The police and army search teams we supply want something they can throw through a window or up a stairwell before anyone goes in. That means a small radio-controlled robot that looks and listens, driven from a handheld controller. It has to see in a dark room without showing a visible light, and the link should hold over 100 m in the open. Reckon on 300 a year, in small lots.

It must fit a rucksack pocket of 350 x 310 x 140 mm with the antennas off, and weigh no more than 3.5 kg. It should survive a 5 m fall onto concrete however it lands, then drive off either way up. I want a walking pace of 4 km/h or better and steps of 50 mm. If its belly gets caught on rubble it should raise one end by 60 mm to free itself. People will grab whatever sticks out, so apart from the antennas that has to take 150 N sideways at its end. Make it IP67. It should work for two hours at an average draw of 38 W. The teams already carry chargers for four-cell lithium-ion packs, 16.8 V at 2 A with a three-pole M8 plug, and it must take those.

Aim for a build cost of €3,000, with no more than €60,000 of tooling in all. We have our own machine shop and assembly room. Within reach are the usual subcontractors for castings, forgings, sheet metal, plastics and rubber, gears, heat treatment, plating and anodising, printed parts, springs, cable sets and circuit boards.

---

**What the fall asks for**

The fall decides more than the driving does. At 4 kg, which is where my mass estimate ends up, 5 m brings 4 x 9.81 x 5 = 196 J. If only 4 mm of rubber gave way, the mean force would be 49 kN, some 1,250 g. I need a real stroke, and the wheels are the only place that meets the floor first from above, below, front and rear.

A two-wheeled dumbbell would be lighter, but it puts the whole fall on two wheels every time. Four bare wheels share it better. At the pocket's limits, though, two 140 mm wheels in 350 mm leave a 70 mm gap, and a brick edge drops into it. So I run a track round two sprung wheels on each side, with no road wheels. Each wheel has a radius of 52.5 mm, and belt and cleats bring that to 59 mm, so the axle stands above a 50 mm step. With the axles 182 mm apart the robot is 300 mm long and 118 mm high. The body hangs between the tracks, 29 mm off the floor upright and 27 mm under its deck when inverted.

Each wheel is one TPU moulding over a metal hub, with six pairs of bowed spokes, 2.8 mm thick and 23 mm wide. The hub's sleeve travels 20 mm before it meets the bump stops. Flat on its tracks, each wheel takes 49 J. On two wheels each takes 98 J, a mean of 4.9 kN over those 20 mm. I take 7.2 kN as the peak, an estimate still to be tested.

**Keeping that load out of the gearmotors**

A wheel on a gearhead's 6 mm shaft would not survive 7.2 kN. Each wheel therefore has its own stub axle in two lined bushes, one in the body wall and one in a bolted cover. The load acts 30.7 mm outside the cover's bush, and the bushes are 21.2 mm apart, middle to middle. The inner one sees 10.4 kN and the outer one 17.6 kN. At 250 MPa on their projected areas they bear 18 and 41 kN. Ball bearings of that static rating would not fit the 24 mm boss. The axle is 15 mm with a 7.2 mm bore. At the outer bush it sees 7.2 kN x 30.7 mm = 220 N m, or about 700 MPa, so it is 420 stainless, hardened to 48 HRC and ground.

The motors drive through spur gears. Two 78 mm motors cannot lie end to end in a room 100 mm wide, so I stagger them, and the right one reaches its axle through an idler gear. That lets both sides share the same motor, pinion and axle gear.

Each gearmotor gives 0.7 N m at 380 rpm. Through 26:40 teeth that is 1.08 N m at 247 rpm, or 5.0 km/h at the belt's 53.5 mm radius. Two wheels at 1 N m pull 37 N, close to the robot's weight of 39 N, and the peak is 2.5 N m a wheel. Twelve teeth in the front wheel's groove drive lugs in the track, so the pull does not depend on tension. The track is moulded about 5 mm short round a polyester ply, and needs no tensioner.

A landing can also jerk a wheel round. Each track's axle gear therefore turns its axle through a spring-loaded ball clutch, estimated to slip at 2.9 to 3.6 N m.

**Getting off the rubble**

Raising one end needs a lever that folds away for the throw. I put a flat arm between body and rear wheel on each side, turning with the rear axle, while the rear wheel idles on the same axle's end. Pointing straight down, the arms reach 134.5 mm and lift the tail 75 mm. Separate arm motors would add 170 g and another gear train, so one motor turns both arms, tied by a 10 mm aluminium shaft.

With the whole weight on level tips, the arms need 39 N x 0.1235 m = 4.8 N m. The 316:1 gearmotor and an 18:33 stage give 5.9 N m rated, of which I use 5, with 8 at peak. The arms' clutch is set for 8.8 to 10.8 N m, below the 11.4 N m that the gearhead's limit allows.

The arms are 4 mm 7075 plate, laser-cut. At the largest lightening hole 12.8 mm of width remains, and 150 N at the tip, 68.5 mm away, gives 300 MPa there, against a yield of about 500.

**A body that holds bores and water**

The tub must hold gear centres and bush bores true and stay sealed. A welded box would need machining afterwards anyway. A casting tool with slides for four sides would take much of the €60,000, and a cast alloy is weaker. At 300 a year I mill tub, lid, nose and gear covers from 7075-T6 and pocket tub, lid and nose between their screws and seals.

The tooling money goes into six moulds: front wheel, idler wheel, wheel cover, wheel dish, track and charging cap. One cover tool and one dish tool serve all four wheels. The battery's carrier and the board rests are powder-printed in PA12, which needs no tool. Gears are hobbed and case-hardened, and gaskets are laser-cut.

The lid squeezes a 2 mm cord into a 1.55 mm groove, by 22%. Flat gaskets are squeezed from 1.5 to 1.15 mm, where metal meets metal. Each axle has a two-lip seal, and the button and charging socket have O-rings. A membrane vent evens out the pressure.

**Power, eyes and leads**

The charger fixes a four-cell pack. Eight 18650 cells give 14.8 V x 5.6 Ah = 83 Wh, which is 2.2 hours at 38 W. The pack sits mid-floor in foam under a ribbed aluminium cover.

A metal body shuts radio in, so two whip antennas screw onto sockets in the nose. The camera sits behind a red window with four infrared lamps beside it; white lamps would give the robot away. Motors, battery, radio, camera, seals and bushes are bought.

No lead crosses a turning joint: magnets on the front axles and the arm shaft are read by sensors on the boards. The antenna leads pass through tight bushes into the body. At the boards, all but the antenna leads end in keyed plugs.

**Putting it together**

Bushes and motors go into the tub first, then carrier, pinions and idler gear. Each clutch is set on its axle on the bench, and the axles slide in under their covers. Boards, battery and its cover follow, then nose, tail plate and lid, and a leak test. The arms go on before the wheels, which cover them. Both wheels of a side are laid in the slack track and pushed on together, and the axles' pointed ends stretch it. One M4 screw holds each wheel. To change the battery, the lid comes off, then four long screws free the main board and the cover.

**Check against the brief**

- Pocket: met, 300 x 278 x 118 mm with arms folded in.
- 3.5 kg: missed. Body 2,509 g, tracks 340, front wheels 516, rear wheels 296 and arms 316 make 3.98 kg, 14% over. The milled tub and the metal gear train cost that. Some 480 g would have to go, and curing the fall will add weight; I see no cheap way, so I ask the buyer: may it weigh more than 4 kg?
- 5 m fall, however it lands: missed. Flat and two-wheel landings are calculated but untested. After a two-wheel landing the spokes may keep some set, and the worst cover screw is estimated at 4.1 kN against 4.9 at break. One wheel alone takes its 98 J from only 2.5 m. On its side, the rear wheel meets the arm after 1 mm. The wheels need more stroke, for which the pocket leaves 11 mm of radius at the cost of as much arm lift, and they, their axles, bushes and cover screws must be worked out for 196 J on one wheel, and more as weight is added. The hard wheel covers must carry soft buffers, within the 16 mm that the pocket leaves on each side; even if all of that gave way, 196 J would mean 12 kN on average, and whether covers, arms and axles bear it is to be worked out.
- Driving off inverted: to be tested, with the whips bent under it.
- 4 km/h: met at the pack's nominal 14.8 V, with 5.0; to be tested on a nearly empty pack.
- 50 mm step: to be tested.
- Raising one end 60 mm: met, 75 mm, or 64 if the wheels take all 11 mm of radius.
- 150 N sideways: the plate holds; the arm's joint is to be tested. Pushed outward, the arm leans on the wheel.
- IP67, 100 m link, sight in the dark and hearing through the nose's microphone: to be tested. The lamps' wavelength must be fixed first: 850 nm still glows faintly red, 940 nm doesn't. The handheld controller isn't in the model yet, and must be chosen to match the radio.
- Two hours: 2.2 by capacity, less whatever the charging diode keeps out of the pack; to be tested.
- Charger: met for plug, cell count and the socket's 3 A. The link between the boards bears only 1 A a contact, half the charging current, so three of its twelve contacts take that current in and three take it back, 0.67 A apiece. Two more bring the main and flipper boards their 1.8 A, 0.9 A apiece, and four are left for signals: send, receive, enable and the main switch. The link is to be tested at 2 A. The diode behind it drops some tenths of a volt, so the pack stops short of 16.8 V. The charge lost must be worked out, or a MOSFET must replace the diode.
- €3,000 and €60,000: not costed; parts and moulds need quotes before release. Brushed motors, shared drive parts, shared wheel covers, milled housings and printed carriers serve them.

**Not ready to be thrown**

The model that follows has none of the changes for the fall or the weight yet. The landing gear holds up its release, and so does the weight until the buyer has answered.

design.py (build123d, millimetres) builds the pieces and their assembly, and ends with product, the parts list, where each made piece names the folder of its shop programs. Its other words: bodies: what moves as one, the first standing still; joins: how the copies of a body hold; joints: a tree, each at 0 in the pose drawn; holds_by: the pair that keeps a setting, or hand, or load; couples: gears, screws, belts and cables; rolls: how it runs on the floor; cables: drawn only; order: each copy with the way it comes from, and how far; show: about six seconds of the product at work; along: threaded on before the wire is fixed; yearly: how many are made in a year; spec: the ratings, loads, sizes and flows of such a product; drives: what moves each axis. Part 1 of 3:

FILE: design.py
"""Throwable tracked reconnaissance robot: a sealed billet body slung between two rubber tracks, with two tail flippers."""
import math
from functools import cache

from build123d import *

# x runs across the robot (left side at +x), the camera looks toward -y. Heights on the body count from the axles.

# ---- Running gear
AXLE_Y, AXLE_Z = 91, 59
TRACK_X, TRACK_W = 105.5, 50
BELT_IN, BELT_OUT = 52.4, 55  # radii round a wheel
LOOP_Y = AXLE_Y - 1.2  # the loop is drawn as moulded; the wheels stretch it to about 40 N a strand
# On the wheels the middle of the cord ply lies at a radius of 53.5, where teeth and lugs both have a pitch of 28.01
PLY_R, PLY_T, PLY_W = 53.2, 0.4, 48  # the ply stands on one edge in the mould
CLEATS, CLEAT_FOOT, CLEAT_TIP, CLEAT_START = 53, 5, 2.8, 2
LUGS, LUG_FOOT, LUG_TIP, LUG_H, LUG_W = 25, 20, 3, 7.8, 5.4
WHEEL_R, DRUM_HALF, DRUM_WALL = 52.5, 23, 1.8
GROOVE_R, GROOVE_HALF = 43.8, 3.5
TEETH, TOOTH_R, TOOTH_PLAY, TOOTH_CORE = 12, 50.5, 0.5, 4.2  # in the groove of a front wheel; they drive the lugs
SPOKE_PAIRS, SPOKE_T, SPOKE_HALF, SPOKE_ROUND = 6, 2.8, 11.5, 0.9
SPOKE_PATH = ((10, 14), (27, 19), (43, 10))  # radius and angle; a spoke and its mirror image bow apart
STOP_R, STOP_W = 31, 4  # a bump stop stands within each pair; the hub's sleeve meets it after 20 of stroke
HUB_D, HUB_SLEEVE_D = 17, 22  # the metal hub, and the wheel's sleeve round it
WHEEL_SCREWS, WHEEL_SCREW_R, POST_D, POST_HOLE = 6, 37, 6.2, 3.2
DOME_TOP, DOME_R, RIM_ROUND, COVER_WALL = 33.6, 212, 5, 1.6
DISH_SEAM_R, SEAM_DEPTH = 46.6, 0.45
SEAM_R, CENTRE_HOLE, EYE_FLOOR, EYE_HOLE = 30.5, 12.5, 30.4, 7.5
DISH_RIM, DISH_FLOOR, DISH_R, DISH_HOLE, DISH_BEAD = 28, 15, 42.5, 65, (1.6, 0.8)  # the hole leaves the hub 22.5 of stroke
DRAFT = math.tan(math.radians(0.6))

# ---- Body
BODY_X, BODY_Y, BODY_Z = 66, 103.8, 30
CHEEK_X, CHEEK_Y, CHEEK_KNEE, CHEEK_FLAT = 56, 115, (101, 23), 15.5
ROOM_X, HATCH_Y, ROOM_R = 50, 61, 6.2
FLOOR_Z, SILL_Z, ROOF_Z = -28, -23.5, 19
PILLAR_X, PILLAR_YS, PILLAR_W, PILLAR_TOP, PILLAR_SPAN = 45, (-12, 38), 8, 4, 76
LID_Y, LID_T, LID_PLAY, DECK_T, DECK_Y, DECK_SKIN, RAMP_ANGLE = 72, 3, 0.15, 5, 64.5, 1.5, 30
RIM_Z = BODY_Z - LID_T
GRID_XS, GRID_YS, GRID_START, GRID_X, GRID_W, GRID_DEPTH = (-36.6, -12.2, 12.2, 36.6), (-35, -8.5, 18, 44.5), -58, 53.5, 1, 0.4
LID_END_SCREWS = [(31 * k, y) for y in (-68, 68) for k in range(-2, 3)]
LID_SIDE_SCREWS = [(x, y) for x in (-62, 62) for y in (-41, -14, 14, 41)]
CORD_D, CORD_X, CORD_Y, CORD_R, CORD_GROOVE_W, CORD_GROOVE_DEPTH = 2, 53.5, 63.5, 9, 2.6, 1.55
LATTICE_DEPTH, LATTICE_R = 9.5, 2.1
FRONT_COLUMNS, FRONT_ROWS = ((7.6, 17.3), (20.1, 29.8), (32, 41.5), (43.7, 53.5)), ((-74.6, -87), (-89.4, -97.3))
REAR_COLUMNS, REAR_ROWS = ((10.5, 26), (28, 43), (45, 53.5)), ((74.6, 85.6), (88.4, 100))
BELLY_CELLS, BELLY_DEPTH = ((1, 24.5, 63, 78), (26.5, 50, 63, 78), (1, 24.5, 80, 94.5), (26.5, 50, 80, 100.5)), 5  # x and y, from and to
SILL_CELL = (-27, 27, 51.5, 61)  # behind the battery
KEEL_X, KEEL_DEPTH, KEEL_FRONT = (52, 64.4), 10, ((-75, -55), (-49, -16))  # pockets under the side walls, between the covers' screws
KEEL_ROWS = {1: (*KEEL_FRONT, (62.5, 88)), -1: (*KEEL_FRONT, (43.5, 76))}
RIM_X, RIM_DEPTH, RIM_ROWS = (56.4, 64.4), 7, ((-64.8, -55), (-37.8, -17.2), (-10.8, 10.8), (17.2, 37.8), (44.2, 64.8))  # pockets under the lid
LAP_Y, LAP_DEPTH, LAP_BOSS = (66, 71.6), 6.5, 3.2  # pockets under the lid's ends, between its screws
LID_ROWS = ((-60, -44.2), *RIM_ROWS[1:-1], (44.2, 60))  # pockets in the lid's sides, outside the cord
FLANK_CELL, FLANK_PITCH, FLANK_FIRST, FLANK_ROWS, FLANK_DEPTH, CELL_R = (17.5, 10.1), (19, 11.6), (-5.25, -22.4), 4, 14.5, 3.1
FLANK_COLUMNS = {1: 4, -1: 3}
MOUNT_HOLES = [(x, -88.2) for x in (-18.7, -3.2, 3.2, 18.7)]  # M4, for accessories
MARK_HOLE = (0, -96)
BUTTON_AT, BUTTON_SEAT_D, BUTTON_SEAT_DEPTH, BUTTON_THREAD, BUTTON_TRAVEL = (0, 86), 19.6, 3, 16, 1.5  # the button lies below the deck
BUTTON_HOLE, BUTTON_FLANGE, BUTTON_THREAD_L, BUTTON_NUT = 16.2, 19.4, 11.5, (19, 2.5)  # a nut under the roof draws its flange down
BUTTON_RING, BUTTON_RING_SEAT, CHARGE_RING, CHARGE_RING_SEAT = (16, 1), (18.4, 0.8), (10, 1), (12.4, 0.8)  # O-rings under both flanges, squeezed by a fifth
BLANK_SCREWS = [(-5.5, 99), (5.5, 99)]
CHARGE_AT, CHARGE_SEAT_D, CHARGE_SEAT_DEPTH, CHARGE_HOLE, CHARGE_FLANGE_D, CHARGE_FLANGE_T = (-24, 52), 17, 2, 10.2, 14, 3
CHARGE_UNDERCUT, CHARGE_BARB, CHARGE_WALL = (18.2, 1), 0.45, 1.6  # the cap's bead snaps under the seat's edge
TAB_L, TAB_W, TAB_T, TAB_ROOM = 12, 5, 1.2, (14.5, 6.2)  # from the socket's axis; the tab lies sunk in the deck
TETHER_L, TETHER_T, TETHER_GAP = 15.5, 1.8, 1.5  # its thickness, free and under its screw
GASKET_T, GASKET_GAP, GASKET_W = 1.5, 1.15, 3  # each flat gasket is squeezed by 0.35 when its cover seats on metal
GASKET_Y, GASKET_PLAY, GASKET_NOTCH, END_TAP_DEPTH = BODY_Y - GASKET_GAP, 0.3, {2.5: 2.7, 3: 3.2}, 6.7
PLATE_T, PLATE_X = 2, 55.8
END_SCREW_Z = 26.6
NOSE_SCREWS = [(x, z) for x in (-52.5, -18.7, 18.7, 52.5) for z in (-END_SCREW_Z, END_SCREW_Z)]
TAIL_SCREWS = [(x, z) for x in (-52.5, 0, 52.5) for z in (-END_SCREW_Z, END_SCREW_Z)]
PAD_HOLE_X = 62.5
PAD_SCREWS = [(x, z) for x in (-PAD_HOLE_X, PAD_HOLE_X) for z in (-11, 11)]
PAD_DOWELS = [(-PAD_HOLE_X, 0), (PAD_HOLE_X, 0)]

# ---- Nose; depths count forward from its back face
NOSE_Y, NOSE_DEPTH, STEP_DEPTH, NOSE_X = BODY_Y, 14.2, 8.2, 70
PAD_STEP = 0.8  # the pads lie behind the arms' faces
PAD_BACK, PAD_DEPTH = CHEEK_Y - NOSE_Y, NOSE_DEPTH - PAD_STEP
PAD_T = PAD_DEPTH - PAD_BACK
ENDS = ((-1, NOSE_SCREWS), (1, TAIL_SCREWS))
BROW_X, BROW_Z, BROW_ROUND, CHIN_X, CHIN_ROOT_X, CHIN_Z, STEP_X = 24, 23.4, 3, 17, 27, -22, 33.8
ARM_TOP, ARM_BOTTOM, HORN_X, SCOOP_R = 10, -9, 58.5, 6
LAMP_X, LAMP_Z, LAMP_RECESS, LENS_D, LENS_STEM = 22.5, 3.7, 15.4, 6.5, 5
LAMP_BOARD, LAMP_POCKET, LAMP_BOARD_T, LAMP_BOARD_DEPTH, LAMP_SCREW_X = (25, 14), (25.6, 14.6), 1, 5.2, 9.8
WINDOW_D, WINDOW_T, WINDOW_SEAT, APERTURE_D = 11, 1.5, 2.5, 9
WINDOW_BORE, CAMERA_BORE, CAMERA_DEPTH, LENS_BORE, CAPSULE_BORE, PORT_HOLE = 11.3, 14.1, 10.5, 5.1, 6.1, 2
CAMERA_D, CAMERA_L, CAMERA_SCREW_Z = 14, 10, 11.5  # barrel of an M12 x 0.5 lens
NOSE_POCKETS, NOSE_POCKET_DEPTH = ((4.5, 20, 10.5, 18.5), (4.5, 15, -19, -10.5)), 11
PORT_X, PORT_Z, PORT_SLOT, PORT_DEPTH, CAPSULE_D, CAPSULE_H = 30, -16, (4, 7), 3, 6, 2.7
ANTENNA_X, ANTENNA_DEPTH, ANTENNA_H, FLUTE_R = 41.7, 8.5, 188, 7
SMA_THREAD, SMA_PITCH, SMA_CORE, SMA_SEAT, SMA_DEPTH, JACK_TOP = 6.35, 0.706, 5.65, 6, 7.1, 6.8  # SMA, 1/4-36
CAP_D, CAP_H, CAP_FLATS, CAP_FLATS_H = 11, 17, 9, 3.5
CAP_STUD, CAP_RELIEF, CAP_TAPPED, COAX_Z, COAX_HOLE, COAX_D = 7.4, (2.7, 1.5), 8.6, 0, 4, 1.1
CAP_RING, CAP_RING_SEAT, JACK_FLANGE = (6.5, 1), (9, 0.8), (10.4, 2)  # an O-ring lies under each cap and under each socket's flange

# ---- Gear chambers in the side walls
CHAMBER_R, CHAMBER_X, IDLER_BOSS_D, PINION_BOSS_D, BUSH_BOSS_D = 18, CHEEK_X + 1.5, 14, 15, 22  # the floor leaves a wall where a chamber reaches into its cheek
WEB_X, WEB_Y, WEB_R = 53, 100.5, 17.7  # the floor is sunk to a web only short of the end gaskets
SEAT_X, FLANGE_PLAY = CHAMBER_X - 0.8, 0.4  # seat of a wall bush's collar
DRIVE_CHAMBER, FLIPPER_CHAMBER = 52, 24  # length from the axle toward the middle
COVER_X, COVER_T, COVER_R, COVER_SCREW_R, COVER_SCREW_ANGLE = BODY_X + GASKET_GAP, 2.5, 24, 21, 45
COVER_THREAD, COVER_TAP_DEPTH = 3, 7  # the screws hold a cover against the tilt of a landing
SPIGOT_H, SPIGOT_WALL, SPIGOT_PLAY, SPIGOT_LEAD, DRIVE_RECESS = GASKET_GAP + 1.7, 3.5, 0.03, 0.3, 45  # the spigot passes a landing's load to the tub
COVER_RIM_R, BOSS_FOOT_R, BOSS_FOOT_H = 22.8, 17.8, 2
GEAR_X, GEAR_W, BACKLASH = 58, 6, 0.05
DRIVE_MODULE, AXLE_TEETH, PINION_TEETH, IDLER_TEETH = 0.8, 40, 26, 34
FLIPPER_MODULE, CLUTCH_TEETH, FLIPPER_PINION_TEETH = 1, 33, 18
NEAR_ANGLE, FAR_ANGLE = 9, 4.4  # the staggered motors lie this far below the line between the axles
MOTOR_D, MOTOR_L, MOTOR_SHAFT, MOTOR_SHAFT_L, MOTOR_PILOT, MOTOR_PCD = 26, 78, 6, 15, 12, 20
MOTOR_RPM, DRIVE_GEARHEAD, FLIPPER_GEARHEAD = 7200, 19, 316
MOTOR_KEY, MOTOR_KEY_L, MOTOR_KEYWAY = 2, 10, 4  # DIN 6885, 2 x 2 x 10
BOND_PLAY, JACK_R = 0.03, 6.5  # the key drives a track pinion and a retaining compound keeps it on; two M3 screws jack it off
PINION_BUSH, PINION_PLAY, PINION_COLLAR_D = (10, 12, 4), 0.1, 13  # the flipper pinion runs in two bushes and sits loosely on its key: the gearhead gives it torque alone
MOTOR_HOLES = [(MOTOR_PCD / 2 * math.cos(a), MOTOR_PCD / 2 * math.sin(a)) for a in (math.radians(45 + 90 * k) for k in range(4))]
PIN_SHANK, PIN_JOURNAL, PIN_HEAD, PIN_HEAD_T, PIN_LEAD, IDLER_BUSH = 5, 6, 11, 2.5, 0.2, (6, 9, 6)  # the cover shuts the pin in

# ---- Axles and flipper shaft
WALL_BUSH, SHAFT_BUSH, WHEEL_BUSH = (12, 14, 7, 20), (15, 17, 12, 23), (12, 14, 12, 20)
BUSH_T, BUSH_LEAD, BUSH_TURN = 1, 0.6, 90  # a lined bush's joint lies level, out of a level landing's load
SHAFT_D, SHAFT_PLAY, SHAFT_FLATS, RACE_FLATS, FLATS_PLAY = 12, 0.04, 10, 13, 0.06
AXLE_START, AXLE_BORE, AXLE_BORE_END = 49.5, 7.2, 88  # each axle is hollow from its inner end
AXLE_COLLAR_D, AXLE_COLLAR_T, AXLE_FLOAT = 19, 1.3, 0.15
AXLE_MAGNET, MAGNET_SEAT, SHAFT_MAGNET, GLUE_GAP = (8, 8), 2.5, (5, 8), 0.1
BOSS_D, BOSS_END, SEAL_OD, SEAL_W, WASHER_T = 24, 84.5, 21, 4, 0.5
RAMP_FLANK = 30  # the flippers' flats run out in ramps, which lift the seal's lips
TIE_D, TIE_HEX, TIE_GRIP, TIE_FLOAT = 10, 7, 7, 0.1  # the flipper shaft ties both rear axles by hexagons, and carries only torque
HUB_X, END_PLAY = TRACK_X - SPOKE_HALF - BUSH_T, 0.2
END_CAP_X, END_CAP = TRACK_X + SPOKE_HALF + BUSH_T + END_PLAY, (16, 1.5, 2.5)  # its flange's diameter and thickness, its spigot's length
SHAFT_END, TIP_D, TIP_L = END_CAP_X - END_CAP[2], 7, 3  # the pointed ends spread the wheels and so stretch the track
AXLE_END = SHAFT_END - 2 * END_PLAY  # short of its cap, which clamps the hub
END_THREAD, END_THREAD_DEPTH = 4, 9.8

# ---- Overload clutches, one in the gear of each drive
# The gear turns freely on its axle and carries balls in its web. Two disc springs press them with 600 N into the seats of a disc that the axle drives.
# Seats: radius of their circle, angle of their cone, lift of the balls. Greased (friction 0.06 to 0.11), a track's lets go at 2.9 to 3.6 N m,
# the flippers' at 8.8 to 10.8 N m: above the drive's 8, and below the 11.4 that the gearhead bears. 0.01 of wear costs 0.7% of that
TRACK_SEATS, FLIPPER_SEATS, BALLS, BALL_D, BALL_HOLE = (9.5, 140, 0.3), (11.5, 90, 0.5), 12, 3, 3.1
CLUTCH_D, CLUTCH_HEX, CLUTCH_HEX_END, CLUTCH_ROOM, CAGE_T = 14, 12.2, 61, 27, 2.2
DISC_X, DISC_RIM, PRESSURE_X, PRESSURE_WASHER = SEAT_X + BUSH_T + 0.1, 1.7, 62.7, (14.1, 26.4, 1.2)
CLUTCH_SPRING, SPRING_FREE, SPRING_FITTED = (14.2, 28, 0.8), 1.8, 1.4  # DIN 2093 C; bore, outside, thickness; its two heights
SHIM = (14, 20, 0.2)  # DIN 988; its thickness is picked on a torque wrench
RING_WIRE, RING_GAP, RING_GROOVE, RING_POCKET = 1, 3, (11, 1.1), (13.1, 0.7)  # DIN 7993 A12; the disc's pocket hoops it in its groove

# ---- Flippers
FLIPPER_X, FLIPPER_T, FLIPPER_ANGLE = 72.5, 4, 17.4
FLIPPER_L, FLIPPER_ROOT_R, FLIPPER_TIP_R = 123.5, 24, 11
FLIPPER_HOLES = ((66, 21.5), (87.5, 17), (106.5, 14), (FLIPPER_L, 11.5))  # distance from the shaft, diameter
INSERT_PILOT, INSERT_D, INSERT_T, INSERT_SCREW_R, INSERT_SCREWS = 27, 40.4, 5, 17.4, 4

# ---- Battery, carrier and boards
BATTERY, BATTERY_Y, BATTERY_ROUND = (79, 68, 38), 13.6, 9  # eight 18650 cells in their sleeve, the protection board on one side
FOAM_T, FOAM_GAP, BUFFER_T, BUFFER_GAP = 1.5, 1, 2, 1.5  # free and fitted: above and below the pack, and round it
CRADLE_X, CRADLE_T, END_PAD, SIDE_PAD = 29, 2.4, (56, 28), (10, 20)  # two walls on the floor and the four pillars hold the pack
WELL = (BATTERY[0] + 2 * BUFFER_GAP, BATTERY[1] + 2 * BUFFER_GAP)
TUNNEL_Y = BATTERY_Y + WELL[1] / 2 + CRADLE_T  # the rear tunnel ends at the cradle's wall
CARRIER_TOP, CARRIER_WALL, RIB_X, RIB_W, RIB_YS = 12, 2, 22, 3, (-92, 80)
BATTERY_COVER_T, COVER_BEAM, COVER_BOSS_D, COVER_EAR, MAIN_BOARD_Z, BOARD_T = 1.2, (9, 4.8), 6.4, 7.5, 18, 1.6  # a beam's width and height; it spans each pair of screws
COVER_LAP_X, COVER_TONGUE = 27, (-30, -14)  # the cover holds the carrier's front and rear bars down
SPACER_D, SPACER_HOLE, CARRIER_EAR = 6, 6.2, (12, 9)  # the cover stands on metal spacers, in the forked ears of the carrier
REST_X, REST_Y, REST_W, REST_JAW, REST_LEG, REST_PLAY, REST_SCREW_Z = 25, 98, 10, 2.5, (5, 6.5), 0.1, 12.4
RESTS = ((1, -1), (-1, -1), (1, 1))  # side and end; each grips the far edge of a board
PILLARS = [(x, y) for x in (-PILLAR_X, PILLAR_X) for y in PILLAR_YS]
DRIVE_BOARD_AT, MAIN_BOARD_AT, FLIPPER_BOARD_AT = (0, -60), (0, 12), (18, 72)
DRIVE_BOARD = [(-48.5, -35), (48.5, -35), (48.5, -25), (36, -25), (36, 35.5), (-36, 35.5), (-36, -25), (-48.5, -25)]
MAIN_BOARD = [(-49.5, -34), (49.5, -34), (49.5, 34), (-49.5, 34), (-49.5, 20), (-38, 20), (-38, -18), (-49.5, -18)]
FLIPPER_BOARD = [(-30, -23), (30.5, -23), (30.5, -14), (17, -14), (17, 6), (30.5, 6), (30.5, 23), (-4, 23), (-4, 4), (-30, 4)]
DRIVE_BOARD_HOLES = [(x, y) for x in (-RIB_X, RIB_X) for y in (8.7, 32)]
MAIN_BOARD_HOLES = [(x, y - MAIN_BOARD_AT[1]) for x, y in PILLARS]
FLIPPER_BOARD_HOLES = [(-26.5, -19.3), (26.5, -19.3)]
RADIO, RADIO_AT, BRIDGE_AT = (32, 48, 6), (24, 2), (20, -11)
# Sockets on each board: kind, x, y, turn
DRIVE_SOCKETS = {"battery": ("XT30", -6, 22.5, 90), "left motor": ("Pico", -31.3, 5, 270), "right motor": ("Pico", 31.3, 20, 90),
                 "link": ("GH12", 7, 28, 0), "left lamp": ("GH2", 11, 8, 0), "right lamp": ("GH2", -11, 8, 0)}
# The charging lead has a plug like the track motors', which carries its 2 A and does not fit the camera's socket
MAIN_SOCKETS = {"drive": ("GH12", -5, -22, 0), "camera": ("GH4", -26, -22, 0), "flipper": ("GH12", -4, 22, 0), "charge": ("Pico", -28, 16, 180)}
FLIPPER_SOCKETS = {"link": ("GH12", -12, -18, 0), "motor": ("GH4", 5, -18, 0), "button": ("GH2", 16, -18, 0)}
PLUG_H, SIDE_PLUG, SENSOR_X, XT30_PIN, XT30_PITCH = 7.3, (6.2, 1.1), 46, 1.7, 5
VOLTS, DRIVE_PEAK_A, FLIPPER_PEAK_A = 14.8, 6, 1.5

PITCH = {2: 0.4, 2.5: 0.45, 3: 0.5, 4: 0.7}
TAP_DEPTH = {2: 3.7, 3: 5.8, 4: 7}
BLANK_TAP_DEPTH, PILLAR_TAP_DEPTH, TETHER_TAP_DEPTH, DOWEL_D, DOWEL_DEPTH = 8.7, 10.2, 3.2, 2, 3.2
CLEAR = {2: 2.2, 2.5: 2.9, 3: 3.4, 4: 4.3}
SUNK_HEAD = {2.5: 5.6, 3: 6.7}
BUTTON_HEAD = {2.5: (4.7, 1.4), 3: (5.7, 1.65)}  # ISO 7380; diameter and height
TAPPING_CLEAR, TAPPING_PILOT = 2.4, 1.7  # for 2.2 screws
LEAD = 0.4  # lead-in chamfer of seats, spigots and shaft ends
UP, DOWN = (Align.CENTER, Align.CENTER, Align.MIN), (Align.CENTER, Align.CENTER, Align.MAX)
SIDES = (1, -1)


# ---- Worked-out places
def polar(r, angle):
    return r * math.cos(math.radians(angle)), r * math.sin(math.radians(angle))


def off_axle(end, distance, angle):
    """(y, z) at a distance from the front (-1) or rear (1) axle, toward the middle and downward."""
    along, down = polar(distance, angle)
    return end * (AXLE_Y - along), -down


TO_IDLER = DRIVE_MODULE * (AXLE_TEETH + IDLER_TEETH) / 2
LEFT_MOTOR = off_axle(-1, DRIVE_MODULE * (AXLE_TEETH + PINION_TEETH) / 2, NEAR_ANGLE)
IDLER = off_axle(-1, TO_IDLER, FAR_ANGLE)
RIGHT_MOTOR = off_axle(-1, TO_IDLER + DRIVE_MODULE * (IDLER_TEETH + PINION_TEETH) / 2, FAR_ANGLE)
TO_PINION = FLIPPER_MODULE * (CLUTCH_TEETH + FLIPPER_PINION_TEETH) / 2
FLIPPER_MOTOR = off_axle(1, TO_PINION, NEAR_ANGLE)
MOTORS = ((1, LEFT_MOTOR), (-1, RIGHT_MOTOR), (-1, FLIPPER_MOTOR))
CHAMBERS = ((1, -1, DRIVE_CHAMBER), (-1, -1, DRIVE_CHAMBER), (-1, 1, FLIPPER_CHAMBER), (1, 1, 0))  # side, end, length
CLUTCHES = ((1, -1, TRACK_SEATS), (-1, -1, TRACK_SEATS), (-1, 1, FLIPPER_SEATS))
SPRING_X = PRESSURE_X + PRESSURE_WASHER[2]
AXLE_COLLAR_X = SPRING_X + 2 * SPRING_FITTED + SHIM[2]
AXLE_COLLAR_END = AXLE_COLLAR_X + AXLE_COLLAR_T
SHAFT_BUSH_X = AXLE_COLLAR_END + AXLE_FLOAT + BUSH_T  # seat of its collar in the cover


def cover_screws(length):
    """Three stand close together above the axle, and three below it."""
    x, y = polar(COVER_SCREW_R, COVER_SCREW_ANGLE)
    between = length // FLIPPER_CHAMBER
    row = [(-x, y), (0, COVER_SCREW_R), *[(length * (k + 0.5) / between, COVER_SCREW_R) for k in range(between)], (length + x, y)]
    return [(u, way * v) for way in SIDES for u, v in row]


def wall_screws(side):
    """(y, z) of the cover screws in one side wall."""
    return [(end * (AXLE_Y - u), v) for s, end, length in CHAMBERS if s == side for u, v in cover_screws(length)]


def flank_cells(side):
    return [(FLANK_FIRST[0] + i * FLANK_PITCH[0], FLANK_FIRST[1] + k * FLANK_PITCH[1]) for i in range(FLANK_COLUMNS[side]) for k in range(FLANK_ROWS)]


def lattice_cells():
    """Corners of the pockets in both ends of the deck."""
    cells, clip = [[(-5.3, -74.6), (5.3, -74.6), (5.3, -83.5), (-5.3, -83.5)]], 3.2
    half = []
    for i, (x0, x1) in enumerate(FRONT_COLUMNS):
        for k, (y0, y1) in enumerate(FRONT_ROWS):
            near, far, way = (y1, y0, 1) if k == 0 else (y0, y1, -1)  # near: the edge along the middle rib
            inner = [(x0, near + way * clip), (x0 + clip, near)] if i == 1 else [(x0, near)]
            outer = [(x1 - clip, near), (x1, near + way * clip)] if i == 0 else [(x1, near)]
            half.append([(x0, far), *inner, *outer, (x1 - 4 * (i == 3 and k == 1), far)])
    for i, (x0, x1) in enumerate(REAR_COLUMNS):
        for k, (y0, y1) in enumerate(REAR_ROWS):
            y1 -= 5 * (i == 2 and k == 1)
            half.append([(x0, y0), (x1, y0), (x1, y1), (x0, y1)])
    return cells + [[(side * x, y) for x, y in corners] for side in SIDES for corners in half]


def wall(x):
    """A plane across the axles; its coordinates are y and z."""
    return Plane.YZ.offset(x)


def on_side(side, x, y, z=0, turn=0):
    """A place whose z points out of that side, and whose x is turned up from +y."""
    return Location(Plane((side * x, y, z), x_dir=(0, *polar(1, turn)), z_dir=(side, 0, 0)))


def on_end(end, x, y, z):
    """A place whose z points out of the front (-1) or the rear (1)."""
    return Location(Plane((x, end * y, z), x_dir=(1, 0, 0), z_dir=(0, end, 0)))


def meshed(turn, teeth, line, other_teeth):
    """Turn of a gear that meshes with one at that turn; line runs from the first to the second."""
    return line + 180 + 180 / other_teeth - (turn - line) * teeth / other_teeth


# ---- Features, cut at the current places along their -z
def hole(d, depth):
    Cylinder(d / 2, depth, align=DOWN, mode=Mode.SUBTRACT)


def sink(d, mouth):
    Cone(d / 2, mouth / 2, (mouth - d) / 2, align=DOWN, mode=Mode.SUBTRACT)


def seat(d, depth, lead=LEAD):
    hole(d, depth)
    sink(d, d + 2 * lead)


def drill_depth(d, depth):
    return round(depth + 1.5 * PITCH[d] + 0.05, 1)


def tapped(d, depth=None):
    depth = depth or TAP_DEPTH[d]
    hole(d, depth)
    hole(d - PITCH[d], drill_depth(d, depth))


def countersunk(d, depth):
    hole(CLEAR[d], depth)
    sink(CLEAR[d], SUNK_HEAD[d])


def outline(points, radius=0):
    """A closed outline with its corners rounded."""
    with BuildSketch(mode=Mode.PRIVATE) as sketch:
        with BuildLine():
            Polyline(*points, close=True)
        make_face()
        if radius:
            fillet(sketch.vertices(), radius)
    return sketch.sketch


def rounded_outline(points):
    """A closed outline; a third number rounds that corner."""
    with BuildSketch(mode=Mode.PRIVATE) as sketch:
        add(outline([p[:2] for p in points]))
        for x, y, radius in (p for p in points if len(p) == 3):
            fillet(sketch.vertices().sort_by_distance((x, y, 0))[0], radius)
    return sketch.sketch


def oval(length, radius):
    """Two half circles, the first about the origin and the second along +x."""
    with BuildSketch(mode=Mode.PRIVATE) as sketch:
        with Locations((length / 2, 0)):
            SlotCenterToCenter(length, 2 * radius) if length else Circle(radius)
    return sketch.sketch


def pear(length, root, tip):
    """Two circles and their tangents, the first about the origin and the second along +x."""
    lean = math.degrees(math.asin((root - tip) / length))
    (x0, y0), (x1, y1) = polar(root, 90 - lean), polar(tip, 90 - lean)
    with BuildSketch(mode=Mode.PRIVATE) as sketch:
        with BuildLine():
            ThreePointArc((x0, y0), (-root, 0), (x0, -y0))
            ThreePointArc((length + x1, y1), (length + tip, 0), (length + x1, -y1))
            for way in SIDES:
                Line((x0, way * y0), (length + x1, way * y1))
        make_face()
    return sketch.sketch


def turned(points):
    """Revolves (radius, z) points about z."""
    revolve(Plane.XZ * rounded_outline(points), Axis.Z)


def ring(bore, d, width):
    with BuildPart() as part:
        Cylinder(d / 2, width, align=UP)
        Cylinder(bore / 2, width, align=UP, mode=Mode.SUBTRACT)
    return part.part


def two_flats(d, across):
    with BuildSketch(mode=Mode.PRIVATE) as sketch:
        Circle(d / 2)
        Rectangle(2 * d, across, mode=Mode.INTERSECT)
    return sketch.sketch


def hexagon(across, z):
    with BuildSketch(Plane.XY.offset(z), mode=Mode.PRIVATE) as sketch:
        RegularPolygon(across / 2, 6, major_radius=False)
    return sketch.sketch


def cut_hexagon(across, z0, z1):
    """Mills six flats on a shaft along z."""
    extrude(Pos(0, 0, z0) * oval(0, across) - hexagon(across, z0), z1 - z0, dir=(0, 0, 1), mode=Mode.SUBTRACT)


def tooth_gap(module, count):
    """The gap that follows an involute tooth of 20 degrees on +x."""
    pitch, pressure, step = module * count / 2, math.radians(20), 360 / count
    base, tip, root = pitch * math.cos(pressure), pitch + 1.15 * module, pitch - 1.25 * module
    involute = lambda r: math.tan(a := math.acos(min(base / r, 1))) - a
    half = lambda r: math.degrees((math.pi * module / 2 - BACKLASH) / (2 * pitch) + involute(pitch) - involute(r))
    start = max(base, root)
    radii = [start + (tip - start) * f for f in (0, 0.15, 0.4, 0.7, 1)]
    flanks = [[polar(r, half(r)) for r in radii], [polar(r, step - half(r)) for r in radii]]
    feet = [polar(root, a) for a in (half(start), step / 2, step - half(start))]
    with BuildSketch(mode=Mode.PRIVATE) as sketch:
        with BuildLine():
            for flank, foot in zip(flanks, feet[::2]):
                Spline(*flank)
                if root < start:
                    Line(foot, flank[0])
            ThreePointArc(*feet)
            Line(flanks[0][-1], flanks[1][-1])
        make_face()
    return sketch.sketch


def cut_teeth(module, count):
    """Cuts the teeth into a blank, from z = 0 over the face width."""
    gap = tooth_gap(module, count)
    with BuildSketch() as gaps:
        with PolarLocations(0, count):
            add(gap)
    extrude(gaps.sketch, GEAR_W, dir=(0, 0, 1), mode=Mode.SUBTRACT)


def keyway(width, to):
    Box(to, width, 8 * GEAR_W, align=(Align.MIN, Align.CENTER, Align.CENTER), mode=Mode.SUBTRACT)


def bored(bore, z0, z1):
    """The bore of a turned ring from z1 back to z0, with a lead-in at each end."""
    return [(bore / 2 + LEAD, z1), (bore / 2, z1 - LEAD), (bore / 2, z0 + LEAD), (bore / 2 + LEAD, z0)]


# ---- Body
def flank():
    cheek = [(LID_Y, BODY_Z), (*CHEEK_KNEE, 20), (CHEEK_Y, CHEEK_FLAT)]
    end = cheek + [(y, -z, *r) for y, z, *r in cheek[::-1]]
    return rounded_outline(end + [(-y, -z, *r) for y, z, *r in end])


def room(rear=()):
    """The room under the lid, round its four pillars."""
    pillar_x, half = PILLAR_X - PILLAR_W / 2, PILLAR_W / 2
    left = [(ROOM_X, -HATCH_Y, ROOM_R)]
    for y in PILLAR_YS:
        left += [(ROOM_X, y - half, ROOM_R), (pillar_x, y - half, 2.5), (pillar_x, y + half, 2.5), (ROOM_X, y + half, ROOM_R)]
    left += [(ROOM_X, HATCH_Y, ROOM_R), *rear]
    return rounded_outline(left + [(-x, y, r) for x, y, r in left[::-1]])


def room_floor():
    """The room below the pillars' tops, round both walls of the battery's cradle."""
    with BuildSketch(mode=Mode.PRIVATE) as sketch:
        add(room([(CRADLE_X, HATCH_Y, ROOM_R), (CRADLE_X, TUNNEL_Y - CRADLE_T, 1)]))
        with Locations((0, BATTERY_Y - (WELL[1] + CRADLE_T) / 2)):
            RectangleRounded(2 * CRADLE_X, CRADLE_T, 1, mode=Mode.SUBTRACT)
    return sketch.sketch


def tunnel(grow=0):
    """The opening in each end of the tub."""
    with BuildSketch(mode=Mode.PRIVATE) as sketch:
        with Locations((0, (ROOF_Z + SILL_Z) / 2)):
            RectangleRounded(2 * (ROOM_X + grow), ROOF_Z - SILL_Z + 2 * grow, ROOM_R + grow)
    return sketch.sketch


def chamber_web(side, end, length):
    """The sunk part of a chamber's floor, round the bosses of its bushes and of the idler's pin."""
    beyond = AXLE_Y - WEB_Y
    with BuildSketch(mode=Mode.PRIVATE) as sketch:
        add(oval(length, WEB_R))
        Circle(BUSH_BOSS_D / 2, mode=Mode.SUBTRACT)
        with Locations((beyond, 0)):
            Rectangle(CHAMBER_R, 2 * CHAMBER_R, align=(Align.MAX, Align.CENTER), mode=Mode.SUBTRACT)
        fillet(sketch.vertices().group_by(Axis.X)[0], CELL_R)
    floor = on_side(side, WEB_X, end * AXLE_Y, turn=90 + 90 * end) * sketch.sketch
    at, d = (IDLER, IDLER_BOSS_D) if end < 0 else (FLIPPER_MOTOR, PINION_BOSS_D)
    return floor - on_side(side, WEB_X, *at) * oval(0, d / 2) if side < 0 else floor


def cell(x0, x1, y0, y1, radius=CELL_R):
    with BuildSketch(mode=Mode.PRIVATE) as sketch:
        with Locations(((x0 + x1) / 2, (y0 + y1) / 2)):
            RectangleRounded(abs(x1 - x0), abs(y1 - y0), radius)
    return sketch.sketch


def rim_cells(rows):
    return [cell(side * RIM_X[0], side * RIM_X[1], *row) for side in SIDES for row in rows]


def lightening_cells():
    """Each pocket's outline, and the heights of its mouth and its floor."""
    belly = [cell(side * x0, side * x1, way * y0, way * y1) for way in SIDES for side in SIDES for x0, x1, y0, y1 in BELLY_CELLS] + [cell(*SILL_CELL)]
    keel = [cell(side * KEEL_X[0], side * KEEL_X[1], *row) for side in SIDES for row in KEEL_ROWS[side]]
    xs = sorted({x for x, _ in LID_END_SCREWS})
    laps = [cell(x0 + LAP_BOSS, x1 - LAP_BOSS, way * LAP_Y[0], way * LAP_Y[1], LATTICE_R) for way in SIDES for x0, x1 in zip(xs, xs[1:])]
    return [(belly, -BODY_Z, BELLY_DEPTH - BODY_Z), (keel, -BODY_Z, KEEL_DEPTH - BODY_Z), (rim_cells(RIM_ROWS), RIM_Z, RIM_Z - RIM_DEPTH), (laps, RIM_Z, RIM_Z - LAP_DEPTH)]


@cache
def make_tub():
    with BuildPart() as tub:
        Box(2 * CHEEK_X, 2 * BODY_Y, 2 * BODY_Z)
        for side in SIDES:
            extrude(wall(side * CHEEK_X) * flank(), BODY_X - CHEEK_X, dir=(side, 0, 0))
        with Locations((0, 0, BODY_Z)):  # seat of the lid
            Box(2 * BODY_X, 2 * (LID_Y + LID_PLAY), LID_T, align=DOWN, mode=Mode.SUBTRACT)
        extrude(Plane.XY.offset(PILLAR_TOP) * room(), BODY_Z - PILLAR_TOP, dir=(0, 0, 1), mode=Mode.SUBTRACT)
        extrude(Plane.XY.offset(FLOOR_Z) * room_floor(), PILLAR_TOP - FLOOR_Z, dir=(0, 0, 1), mode=Mode.SUBTRACT)
        with Locations((0, sum(PILLAR_YS) / 2, PILLAR_TOP)):  # tops of the pillars
            Box(2 * ROOM_X, PILLAR_SPAN, BODY_Z, align=UP, mode=Mode.SUBTRACT)
        for end in SIDES:  # tunnels under both lattices, and the seats of their gaskets
            mouth = Plane.XZ.offset(-end * GASKET_Y)
            extrude(mouth * tunnel(), GASKET_Y - TUNNEL_Y, dir=(0, -end, 0), mode=Mode.SUBTRACT)
            extrude(mouth * tunnel(GASKET_W + GASKET_PLAY), GASKET_GAP, dir=(0, end, 0), mode=Mode.SUBTRACT)
        with BuildSketch(Plane.XY.offset(RIM_Z)):  # groove of the sealing cord
            for grow, mode in ((CORD_GROOVE_W, Mode.ADD), (-CORD_GROOVE_W, Mode.SUBTRACT)):
                RectangleRounded(2 * CORD_X + grow, 2 * CORD_Y + grow, CORD_R + grow / 2, mode=mode)
        extrude(amount=-CORD_GROOVE_DEPTH, mode=Mode.SUBTRACT)
        for side, way, length in CHAMBERS:
            place = on_side(side, BODY_X, way * AXLE_Y, turn=90 + 90 * way)
            extrude(place * oval(length, CHAMBER_R), BODY_X - CHAMBER_X, dir=(-side, 0, 0), mode=Mode.SUBTRACT)
            extrude(chamber_web(side, way, length), CHAMBER_X - WEB_X, dir=(side, 0, 0), mode=Mode.SUBTRACT)
            with Locations(on_side(side, CHAMBER_X, way * AXLE_Y)):
                hole(WALL_BUSH[3] + FLANGE_PLAY, CHAMBER_X - SEAT_X)
            with Locations(on_side(side, SEAT_X, way * AXLE_Y)):
                seat(WALL_BUSH[1], SEAT_X - ROOM_X, BUSH_T)
        with Locations(*[on_side(side, WEB_X, end * REST_Y, REST_SCREW_Z) for side, end in RESTS]):
            hole(TAPPING_CLEAR, WEB_X - ROOM_X + 0.5)
        with Locations(*[on_side(side, WEB_X, *at) for side, at in MOTORS]):
            hole(MOTOR_PILOT, WEB_X - ROOM_X)
            with Locations(*MOTOR_HOLES):
                hole(CLEAR[2.5], WEB_X - ROOM_X)
        with Locations(on_side(-1, CHAMBER_X, *FLIPPER_MOTOR)):  # the pinion's bush shares the bore of the motor's pilot
            seat(MOTOR_PILOT, CHAMBER_X - ROOM_X)
        with Locations(on_side(-1, CHAMBER_X, *IDLER)):
            hole(PIN_SHANK, CHAMBER_X - ROOM_X)
            sink(PIN_SHANK, PIN_SHANK + 2 * PIN_LEAD)
        with Locations(*[on_side(side, BODY_X, *at) for side in SIDES for at in wall_screws(side)]):
            tapped(COVER_THREAD, COVER_TAP_DEPTH)
        with Locations(*[on_end(end, x, BODY_Y, z) for end, screws in ENDS for x, z in screws], *[on_end(-1, x, CHEEK_Y, z) for x, z in PAD_SCREWS]):
            tapped(2.5, END_TAP_DEPTH)
        with Locations(*[on_end(-1, x, CHEEK_Y, z) for x, z in PAD_DOWELS]):
            hole(DOWEL_D, DOWEL_DEPTH + 0.6)
        with Locations(*[(x, y, RIM_Z) for x, y in LID_END_SCREWS + LID_SIDE_SCREWS]):
            tapped(3)
        with Locations(*[(x, y, PILLAR_TOP) for x, y in PILLARS]):
            tapped(3, PILLAR_TAP_DEPTH)
        with Locations(*[(x, y, BODY_Z) for x, y in MOUNT_HOLES]):
            tapped(4)
        with Locations(*[(x, y, BODY_Z) for x, y in BLANK_SCREWS]):
            tapped(2.5, BLANK_TAP_DEPTH)
        with Locations((*MARK_HOLE, BODY_Z)):
            hole(DOWEL_D, DOWEL_DEPTH)
        with Locations((*BUTTON_AT, BODY_Z)):  # 16 mm panel button, M16 x 1
            hole(BUTTON_SEAT_D, BUTTON_SEAT_DEPTH)
            hole(BUTTON_RING_SEAT[0], BUTTON_SEAT_DEPTH + BUTTON_RING_SEAT[1])
            hole(BUTTON_HOLE, BODY_Z - ROOF_Z)
        with BuildSketch(Plane.XY.offset(BODY_Z)):  # lattices
            add([outline(corners, LATTICE_R) for corners in lattice_cells()])
        extrude(amount=LATTICE_DEPTH, dir=(0, 0, -1), mode=Mode.SUBTRACT)
        for cells, mouth, floor in lightening_cells():
            with BuildSketch(Plane.XY.offset(mouth)):
                add(cells)
            extrude(amount=floor - mouth, mode=Mode.SUBTRACT)
        for side in SIDES:
            with BuildSketch(wall(side * BODY_X)):
                with Locations(*flank_cells(side)):
                    RectangleRounded(*FLANK_CELL, CELL_R)
            extrude(amount=-side * FLANK_DEPTH, mode=Mode.SUBTRACT)
    return tub.part


def lid_hollow():
    """The hollow under the deck, round the pad of the charging socket."""
    x, y, edge = *CHARGE_AT, HATCH_Y - 2
    left, front = x + TETHER_L + 4, y - CHARGE_UNDERCUT[0] / 2 - 1.5
    return rounded_outline([(-ROOM_X, -edge, ROOM_R), (ROOM_X, -edge, ROOM_R), (ROOM_X, edge, ROOM_R), (left, edge, ROOM_R), (left, front, ROOM_R), (-ROOM_X, front, ROOM_R)])


def tab_room():
    """The channel of the charge cap's tab."""
    return Rot(0, 0, 180) * oval(TAB_ROOM[0] - TAB_ROOM[1] / 2, TAB_ROOM[1] / 2)


def make_lid():
    ramp = (DECK_T - LID_T) / math.tan(math.radians(RAMP_ANGLE))
    half = [(LID_Y, 0), (LID_Y, LID_T), (DECK_Y, LID_T), (DECK_Y - ramp, DECK_T)]
    with BuildPart() as lid:
        extrude(Plane.YZ * outline(half + [(-y, z) for y, z in half[::-1]]), BODY_X, both=True)
        with BuildSketch():
            add([lid_hollow(), *rim_cells(LID_ROWS)])
        extrude(amount=DECK_T - DECK_SKIN, dir=(0, 0, 1), mode=Mode.SUBTRACT)
        with BuildSketch(Plane.XY.offset(DECK_T)):
            with Locations(*[(x, (GRID_START + GRID_YS[-1]) / 2) for x in GRID_XS]):
                SlotCenterToCenter(GRID_YS[-1] - GRID_START, GRID_W, rotation=90)
            with Locations(*[(0, y) for y in GRID_YS]):
                SlotCenterToCenter(2 * GRID_X, GRID_W)
        extrude(amount=-GRID_DEPTH, mode=Mode.SUBTRACT)
        with Locations(*[(x, y, LID_T) for x, y in LID_END_SCREWS], *[(x, y, DECK_T) for x, y in LID_SIDE_SCREWS]):
            countersunk(3, DECK_T)
        with Locations((*CHARGE_AT, DECK_T)):  # M8 circular connector, M10 x 0.75 in a 10.2 hole
            hole(CHARGE_SEAT_D, CHARGE_SEAT_DEPTH)
            hole(CHARGE_RING_SEAT[0], CHARGE_SEAT_DEPTH + CHARGE_RING_SEAT[1])
            hole(CHARGE_HOLE, DECK_T)
            with Locations((TETHER_L, 0)):
                tapped(2.5, TETHER_TAP_DEPTH)
        floor = Pos(*CHARGE_AT, DECK_T - CHARGE_SEAT_DEPTH)
        extrude(floor * tab_room(), CHARGE_SEAT_DEPTH, dir=(0, 0, 1), mode=Mode.SUBTRACT)
        with Locations(floor):
            Cylinder(CHARGE_UNDERCUT[0] / 2, CHARGE_UNDERCUT[1], align=UP, mode=Mode.SUBTRACT)
    return lid.part


def nose_cross(step):
    """The nose from the front: brow, arms, pads and chin; with step, also the ledge under the arms."""
    chin = [(STEP_X, CHIN_Z), (STEP_X, ARM_BOTTOM, LATTICE_R)] if step else [(CHIN_X, CHIN_Z), (CHIN_ROOT_X, ARM_BOTTOM, CELL_R)]
    half = chin + [(HORN_X - 4, ARM_BOTTOM, CELL_R), (HORN_X, -CHEEK_FLAT), (NOSE_X, -CHEEK_FLAT, 2), (NOSE_X, CHEEK_FLAT, 2), (HORN_X, CHEEK_FLAT),
                   (HORN_X - 5, ARM_TOP, SCOOP_R), (BROW_X, ARM_TOP, SCOOP_R), (BROW_X, BROW_Z)]
    return rounded_outline(half + [(-x, z, *r) for x, z, *r in half[::-1]])


@cache
def make_nose():
    front, back = Plane.XZ.offset, lambda x, z, depth=0: on_end(1, x, -depth, z)
    with BuildPart() as nose:
        extrude(Plane.XZ * nose_cross(True), STEP_DEPTH, dir=(0, -1, 0))
        extrude(Plane.XZ * nose_cross(False), NOSE_DEPTH, dir=(0, -1, 0))
        fillet(nose.edges().filter_by(Axis.X).group_by(Axis.Y)[0].sort_by(Axis.Z)[-1], BROW_ROUND)
        with BuildSketch(Plane.XZ):  # the pads lap the cheeks
            with GridLocations(2 * PLATE_X + NOSE_X, 0, 2, 1):
                Rectangle(NOSE_X, 2 * BODY_Z)
        extrude(amount=PAD_BACK, mode=Mode.SUBTRACT)
        for side in SIDES:  # each arm slopes down to its pad
            step = [(HORN_X, NOSE_DEPTH), (HORN_X + PAD_STEP, PAD_DEPTH), (NOSE_X, PAD_DEPTH), (NOSE_X, NOSE_DEPTH)]
            extrude(outline([(side * x, -depth) for x, depth in step]), BODY_Z, both=True, mode=Mode.SUBTRACT)
        with BuildSketch(Plane.XZ):
            Rectangle(2 * PLATE_X, 2 * BODY_Z)
        extrude(amount=PLATE_T)
        with BuildSketch(front(NOSE_DEPTH)):
            with GridLocations(2 * LAMP_X, 0, 2, 1):
                RectangleRounded(LAMP_RECESS, LAMP_RECESS, CELL_R)
        extrude(amount=STEP_DEPTH - NOSE_DEPTH, mode=Mode.SUBTRACT)
        with BuildSketch(front(STEP_DEPTH)):  # ports of the microphone and the vent
            with Locations(*[(side * PORT_X, PORT_Z) for side in SIDES]):
                SlotOverall(PORT_SLOT[1], PORT_SLOT[0], rotation=90)
        extrude(amount=-PORT_DEPTH, mode=Mode.SUBTRACT)
        with BuildSketch(Plane.XZ):
            with GridLocations(2 * LAMP_X, 0, 2, 1):
                RectangleRounded(*LAMP_POCKET, LATTICE_R)
        extrude(amount=LAMP_BOARD_DEPTH, mode=Mode.SUBTRACT)
        with BuildSketch(Plane.XZ):
            for x0, x1, z0, z1 in NOSE_POCKETS:
                with Locations(*[(side * (x0 + x1) / 2, (z0 + z1) / 2) for side in SIDES]):
                    RectangleRounded(x1 - x0, z1 - z0, LATTICE_R)
        extrude(amount=NOSE_POCKET_DEPTH, mode=Mode.SUBTRACT)
        with Locations(back(0, 0)):
            seat(CAMERA_BORE, CAMERA_DEPTH)
            hole(APERTURE_D, NOSE_DEPTH)
        with Locations(on_end(-1, 0, NOSE_DEPTH, 0)):
            seat(WINDOW_BORE, WINDOW_SEAT)
        with Locations(*[back(side * LAMP_X, way * LAMP_Z) for side in SIDES for way in SIDES]):
            hole(LENS_BORE, NOSE_DEPTH)
        with Locations(*[back(side * LAMP_X + way * LAMP_SCREW_X, 0, LAMP_BOARD_DEPTH) for side in SIDES for way in SIDES]):
            tapped(2)
        with Locations(*[back(0, way * CAMERA_SCREW_Z) for way in SIDES]):
            tapped(2)
        with Locations(*[back(side * PORT_X, PORT_Z) for side in SIDES]):
            hole(CAPSULE_BORE, CAPSULE_H)
            hole(PORT_HOLE, STEP_DEPTH)
        with Locations(*[on_end(-1, x, PLATE_T, z) for x, z in NOSE_SCREWS]):
            countersunk(2.5, PLATE_T)
        with Locations(*[on_end(-1, x, PAD_DEPTH, z) for x, z in PAD_SCREWS]):
            hole(CLEAR[2.5], PAD_T)
        with Locations(*[on_end(-1, x, PAD_DEPTH, z) for x, z in PAD_DOWELS]):
            hole(DOWEL_D + 0.05, PAD_T)
        with Locations(*[(side * ANTENNA_X, -ANTENNA_DEPTH, ARM_TOP) for side in SIDES]):
            Cylinder(FLUTE_R, BODY_Z, align=UP, mode=Mode.SUBTRACT)
            hole(*CAP_RING_SEAT)
            hole(SMA_THREAD, SMA_DEPTH)
            hole(SMA_CORE, ARM_TOP - ARM_BOTTOM)
        with Locations(*[Pos(side * ANTENNA_X, -ANTENNA_DEPTH, ARM_BOTTOM) * Rot(180, 0, 0) for side in SIDES]):
            hole(SMA_THREAD, CAP_TAPPED)
            hole(*CAP_RING_SEAT)
        with Locations(*[back(side * ANTENNA_X, COAX_Z) for side in SIDES]):
            hole(COAX_HOLE, ANTENNA_DEPTH)
    return nose.part


def make_tail_plate():
    with BuildPart() as plate:
        with BuildSketch():
            RectangleRounded(2 * PLATE_X, 2 * BODY_Z, 1)
        extrude(amount=PLATE_T)
        with Locations(*[(x, y, PLATE_T) for x, y in TAIL_SCREWS]):
            countersunk(2.5, PLATE_T)
    return plate.part


def end_gasket(screws):
    with BuildPart() as gasket:
        with BuildSketch():
            add(tunnel(GASKET_W))
            add(tunnel(), mode=Mode.SUBTRACT)
            with Locations(*screws):
                Circle(GASKET_NOTCH[2.5] / 2, mode=Mode.SUBTRACT)
        extrude(amount=GASKET_T, dir=(0, 0, 1))
    return gasket.part


def make_nose_gasket():
    return end_gasket(NOSE_SCREWS)


def make_tail_gasket():
    return end_gasket(TAIL_SCREWS)


def make_window():
    with BuildPart() as window:
        Cylinder(WINDOW_D / 2, WINDOW_T, align=UP)
    return window.part

CAP_PROFILE = [(0, -CAP_H), (CAP_D / 2 - LEAD, -CAP_H), (CAP_D / 2, LEAD - CAP_H), (CAP_D / 2, 0), (CAP_RELIEF[0], 0), CAP_RELIEF, (SMA_THREAD / 2, CAP_RELIEF[1]),
               (SMA_THREAD / 2, CAP_STUD - LEAD), (SMA_THREAD / 2 - LEAD, CAP_STUD), (0, CAP_STUD)]


def make_socket_cap():
    """Closes the bore under an antenna socket, through which the lead hangs while the socket is screwed in; 1/4-36."""
    with BuildPart() as cap:
        turned(CAP_PROFILE)
        with Locations(*[(side * (CAP_FLATS + CAP_D) / 2, 0, -CAP_H) for side in SIDES]):
            Box(CAP_D, CAP_D, CAP_FLATS_H, align=UP, mode=Mode.SUBTRACT)
    return cap.part


def make_charge_cap():
    """Stretches over the flange of the charging socket and snaps into the lid; lifted by its tab, kept by its tether."""
    radius, bead, top = CHARGE_SEAT_D / 2 - 0.2, CHARGE_SEAT_D / 2 + CHARGE_BARB, CHARGE_FLANGE_T + CHARGE_WALL
    with BuildPart() as cap:
        turned([(0, 0), (radius, 0), (bead, 0.6), (bead, CHARGE_UNDERCUT[1] - 0.1), (radius, CHARGE_UNDERCUT[1] - 0.1), (radius, top, 0.8), (0, top)])
        deck = Plane.XY.offset(CHARGE_SEAT_DEPTH)
        extrude(deck * Rot(0, 0, 180) * oval(TAB_L - TAB_W / 2, TAB_W / 2), TAB_T, dir=(0, 0, -1))
        extrude(deck * oval(TETHER_L, TAB_W / 2), TETHER_T, dir=(0, 0, 1))
        with Locations((TETHER_L, 0, top)):
            hole(2.6, top)
        Cylinder(CHARGE_FLANGE_D / 2 - 0.3, CHARGE_FLANGE_T, align=UP, mode=Mode.SUBTRACT)
    return cap.part


# ---- Gear covers
PINION_IN_COVER = polar(TO_PINION, -NEAR_ANGLE)
COLLAR_SEAT = (SHAFT_BUSH[3] + FLANGE_PLAY, SHAFT_BUSH_X - COVER_X)


def cover_recess(length):
    """Inside the spigot, which stays solid at its far end: round the bush of the flipper pinion, and to take a landing on the nose."""
    return oval(DRIVE_RECESS if length == DRIVE_CHAMBER else 0, CHAMBER_R - SPIGOT_WALL)


def cover_foot(length):
    return Rot(0, 0, -NEAR_ANGLE) * pear(TO_PINION, BOSS_FOOT_R, PINION_BOSS_D / 2) if length == FLIPPER_CHAMBER else oval(0, BOSS_FOOT_R)


def gear_cover(length):
    """Plate, spigot, rim and boss; z = 0 lies on its gasket, and the rim on the tub. With its bush and seal, it slides over the axle by hand."""
    with BuildPart() as cover:
        extrude(oval(length, COVER_R), COVER_T, dir=(0, 0, 1))
        extrude(oval(length, CHAMBER_R - SPIGOT_PLAY), SPIGOT_H, dir=(0, 0, -1))
        chamfer(cover.faces().sort_by(Axis.Z)[0].edges(), SPIGOT_LEAD)
        extrude(cover_recess(length), SPIGOT_H, dir=(0, 0, -1), mode=Mode.SUBTRACT)
        extrude(oval(length, COVER_R) - oval(length, COVER_RIM_R), GASKET_GAP, dir=(0, 0, -1))
        extrude(cover_foot(length), COVER_T + BOSS_FOOT_H, dir=(0, 0, 1))
        Cylinder(BOSS_D / 2, BOSS_END - COVER_X, align=UP)
        with Locations((0, 0, BOSS_END - COVER_X)):
            seat(SEAL_OD, SEAL_W)
        with Locations(Rot(180, 0, 0)):
            hole(*COLLAR_SEAT)
        with Locations(Pos(0, 0, COLLAR_SEAT[1]) * Rot(180, 0, 0)):
            seat(SHAFT_BUSH[1], BOSS_END - SHAFT_BUSH_X, BUSH_T)
        if length == FLIPPER_CHAMBER:
            with Locations(Pos(*PINION_IN_COVER, -SPIGOT_H) * Rot(180, 0, 0)):
                seat(PINION_BUSH[1], PINION_BUSH[2])
        with Locations(*[(x, y, COVER_T) for x, y in cover_screws(length)]):
            hole(CLEAR[COVER_THREAD], COVER_T)
    return cover.part


def make_drive_cover():
    return gear_cover(DRIVE_CHAMBER)


def make_flipper_cover():
    return gear_cover(FLIPPER_CHAMBER)


def make_shaft_housing():
    return gear_cover(0)


def cover_gasket(length):
    with BuildPart() as gasket:
        with BuildSketch():
            add(oval(length, CHAMBER_R + 0.1 + GASKET_W))
            add(oval(length, CHAMBER_R + 0.1), mode=Mode.SUBTRACT)
            with Locations(*cover_screws(length)):
                Circle(GASKET_NOTCH[COVER_THREAD] / 2, mode=Mode.SUBTRACT)
        extrude(amount=GASKET_T, dir=(0, 0, 1))
    return gasket.part


def make_drive_gasket():
    return cover_gasket(DRIVE_CHAMBER)


def make_flipper_gasket():
    return cover_gasket(FLIPPER_CHAMBER)


def make_housing_gasket():
    return cover_gasket(0)


# ---- Track drive; on gears z = 0 is the inner face of the teeth
def tip_r(module, count):
    return module * (count + 2) / 2


def gear_blank(module, count, bore, inner=(), outer=()):
    """The outside from the back to the front, with the hubs before and behind the teeth; then the bore."""
    outside = [*inner, (tip_r(module, count), 0), (tip_r(module, count), GEAR_W), *outer]
    return [*outside, *bored(bore, outside[0][1], outside[-1][1])]


BOSS_FACE = CHAMBER_X + 0.1 - GEAR_X  # where a gear's hub runs on the chamber's floor
CAGE_Z = (PRESSURE_X - CAGE_T - 0.2 - GEAR_X, PRESSURE_X - 0.2 - GEAR_X)  # the web of a clutch's gear, between its disc and its washer
DRIVE_PINION_PROFILE = gear_blank(DRIVE_MODULE, PINION_TEETH, MOTOR_SHAFT + BOND_PLAY)
AXLE_GEAR_PROFILE = gear_blank(DRIVE_MODULE, AXLE_TEETH, CLUTCH_D)
IDLER_GEAR_PROFILE = gear_blank(DRIVE_MODULE, IDLER_TEETH, IDLER_BUSH[1], [(7, BOSS_FACE), (7, 0)])
JACK_HOLES = [(0, way * JACK_R, GEAR_W) for way in SIDES]
IDLER_HOLE_D, IDLER_HOLES = 4, [(*polar(9.5, 45 * k), GEAR_W) for k in range(8)]  # to lighten it


def ball_places(seats, z):
    return [(*polar(seats[0], 360 * k / BALLS), z) for k in range(BALLS)]


def cage_gear(profile, module, count, seats):
    """A gear whose web is the cage of a clutch's balls."""
    with BuildPart() as gear:
        turned(profile)
        cut_teeth(module, count)
        for floor, align in zip(CAGE_Z, (DOWN, UP)):
            with Locations((0, 0, floor)):
                Cylinder(CLUTCH_ROOM / 2, GEAR_W, align=align, mode=Mode.SUBTRACT)
        with Locations(*ball_places(seats, CAGE_Z[1])):
            hole(BALL_HOLE, CAGE_T)
    return gear.part


def disc_sizes(seats):
    """Radius and thickness of a clutch disc, and the depth of its seats."""
    radius, angle, lift = seats
    return radius + DISC_RIM, PRESSURE_X - BALL_D + lift - DISC_X, lift + BALL_D / 2 / math.sin(math.radians(angle / 2)) - BALL_D / 2


def clutch_disc(seats):
    """It drives the axle by a hexagon, and a snap ring holds it against the springs; its back runs on the wall bush's collar."""
    radius, thickness, depth = disc_sizes(seats)
    with BuildPart() as disc:
        Cylinder(radius, thickness, align=UP)
        extrude(hexagon(CLUTCH_HEX + FLATS_PLAY, 0), thickness, mode=Mode.SUBTRACT)
        with Locations(Rot(180, 0, 0)):
            hole(*RING_POCKET)
        with Locations(*ball_places(seats, thickness)):
            Cone(0, depth * math.tan(math.radians(seats[1] / 2)), depth, align=DOWN, mode=Mode.SUBTRACT)
    return disc.part


def make_track_clutch_disc():
    return clutch_disc(TRACK_SEATS)


def make_flipper_clutch_disc():
    return clutch_disc(FLIPPER_SEATS)


def make_pressure_washer():
    return ring(*PRESSURE_WASHER)


def make_drive_pinion():
    with BuildPart() as gear:
        turned(DRIVE_PINION_PROFILE)
        cut_teeth(DRIVE_MODULE, PINION_TEETH)
        keyway(MOTOR_KEY, MOTOR_KEYWAY)
        with Locations(*JACK_HOLES):
            hole(3, GEAR_W)
    return gear.part


def make_axle_gear():
    return cage_gear(AXLE_GEAR_PROFILE, DRIVE_MODULE, AXLE_TEETH, TRACK_SEATS)


def make_idler_gear():
    with BuildPart() as gear:
        turned(IDLER_GEAR_PROFILE)
        cut_teeth(DRIVE_MODULE, IDLER_TEETH)
        with Locations(*IDLER_HOLES):
            hole(IDLER_HOLE_D, GEAR_W)
    return gear.part


PIN_L, PIN_NECK = CHAMBER_X - ROOM_X, GEAR_X + GEAR_W + 0.1 - CHAMBER_X
IDLER_PIN_PROFILE = [(0, -PIN_L), (PIN_SHANK / 2 - LEAD, -PIN_L), (PIN_SHANK / 2 + 0.015, LEAD - PIN_L), (PIN_SHANK / 2 + 0.015, 0), (PIN_JOURNAL / 2 - 0.015, 0),
                     (PIN_JOURNAL / 2 - 0.015, PIN_NECK), (PIN_HEAD / 2, PIN_NECK), (PIN_HEAD / 2, PIN_NECK + PIN_HEAD_T), (0, PIN_NECK + PIN_HEAD_T)]


def make_idler_pin():
    with BuildPart() as pin:
        turned(IDLER_PIN_PROFILE)
    return pin.part


RELIEF_W, RELIEF_DEPTH, GUIDE_RELIEF = 1, 0.25, 0.1  # grinding relief at a shoulder; a shallower one under a clutch's spring


def end_thread(z):
    with Locations((0, 0, z)):
        tapped(END_THREAD, END_THREAD_DEPTH)
        sink(END_THREAD, END_THREAD + 2 * LEAD)


SHAFT_R, CLUTCH_R, RACE_R = ((d - SHAFT_PLAY) / 2 for d in (SHAFT_D, CLUTCH_D, SHAFT_BUSH[0]))
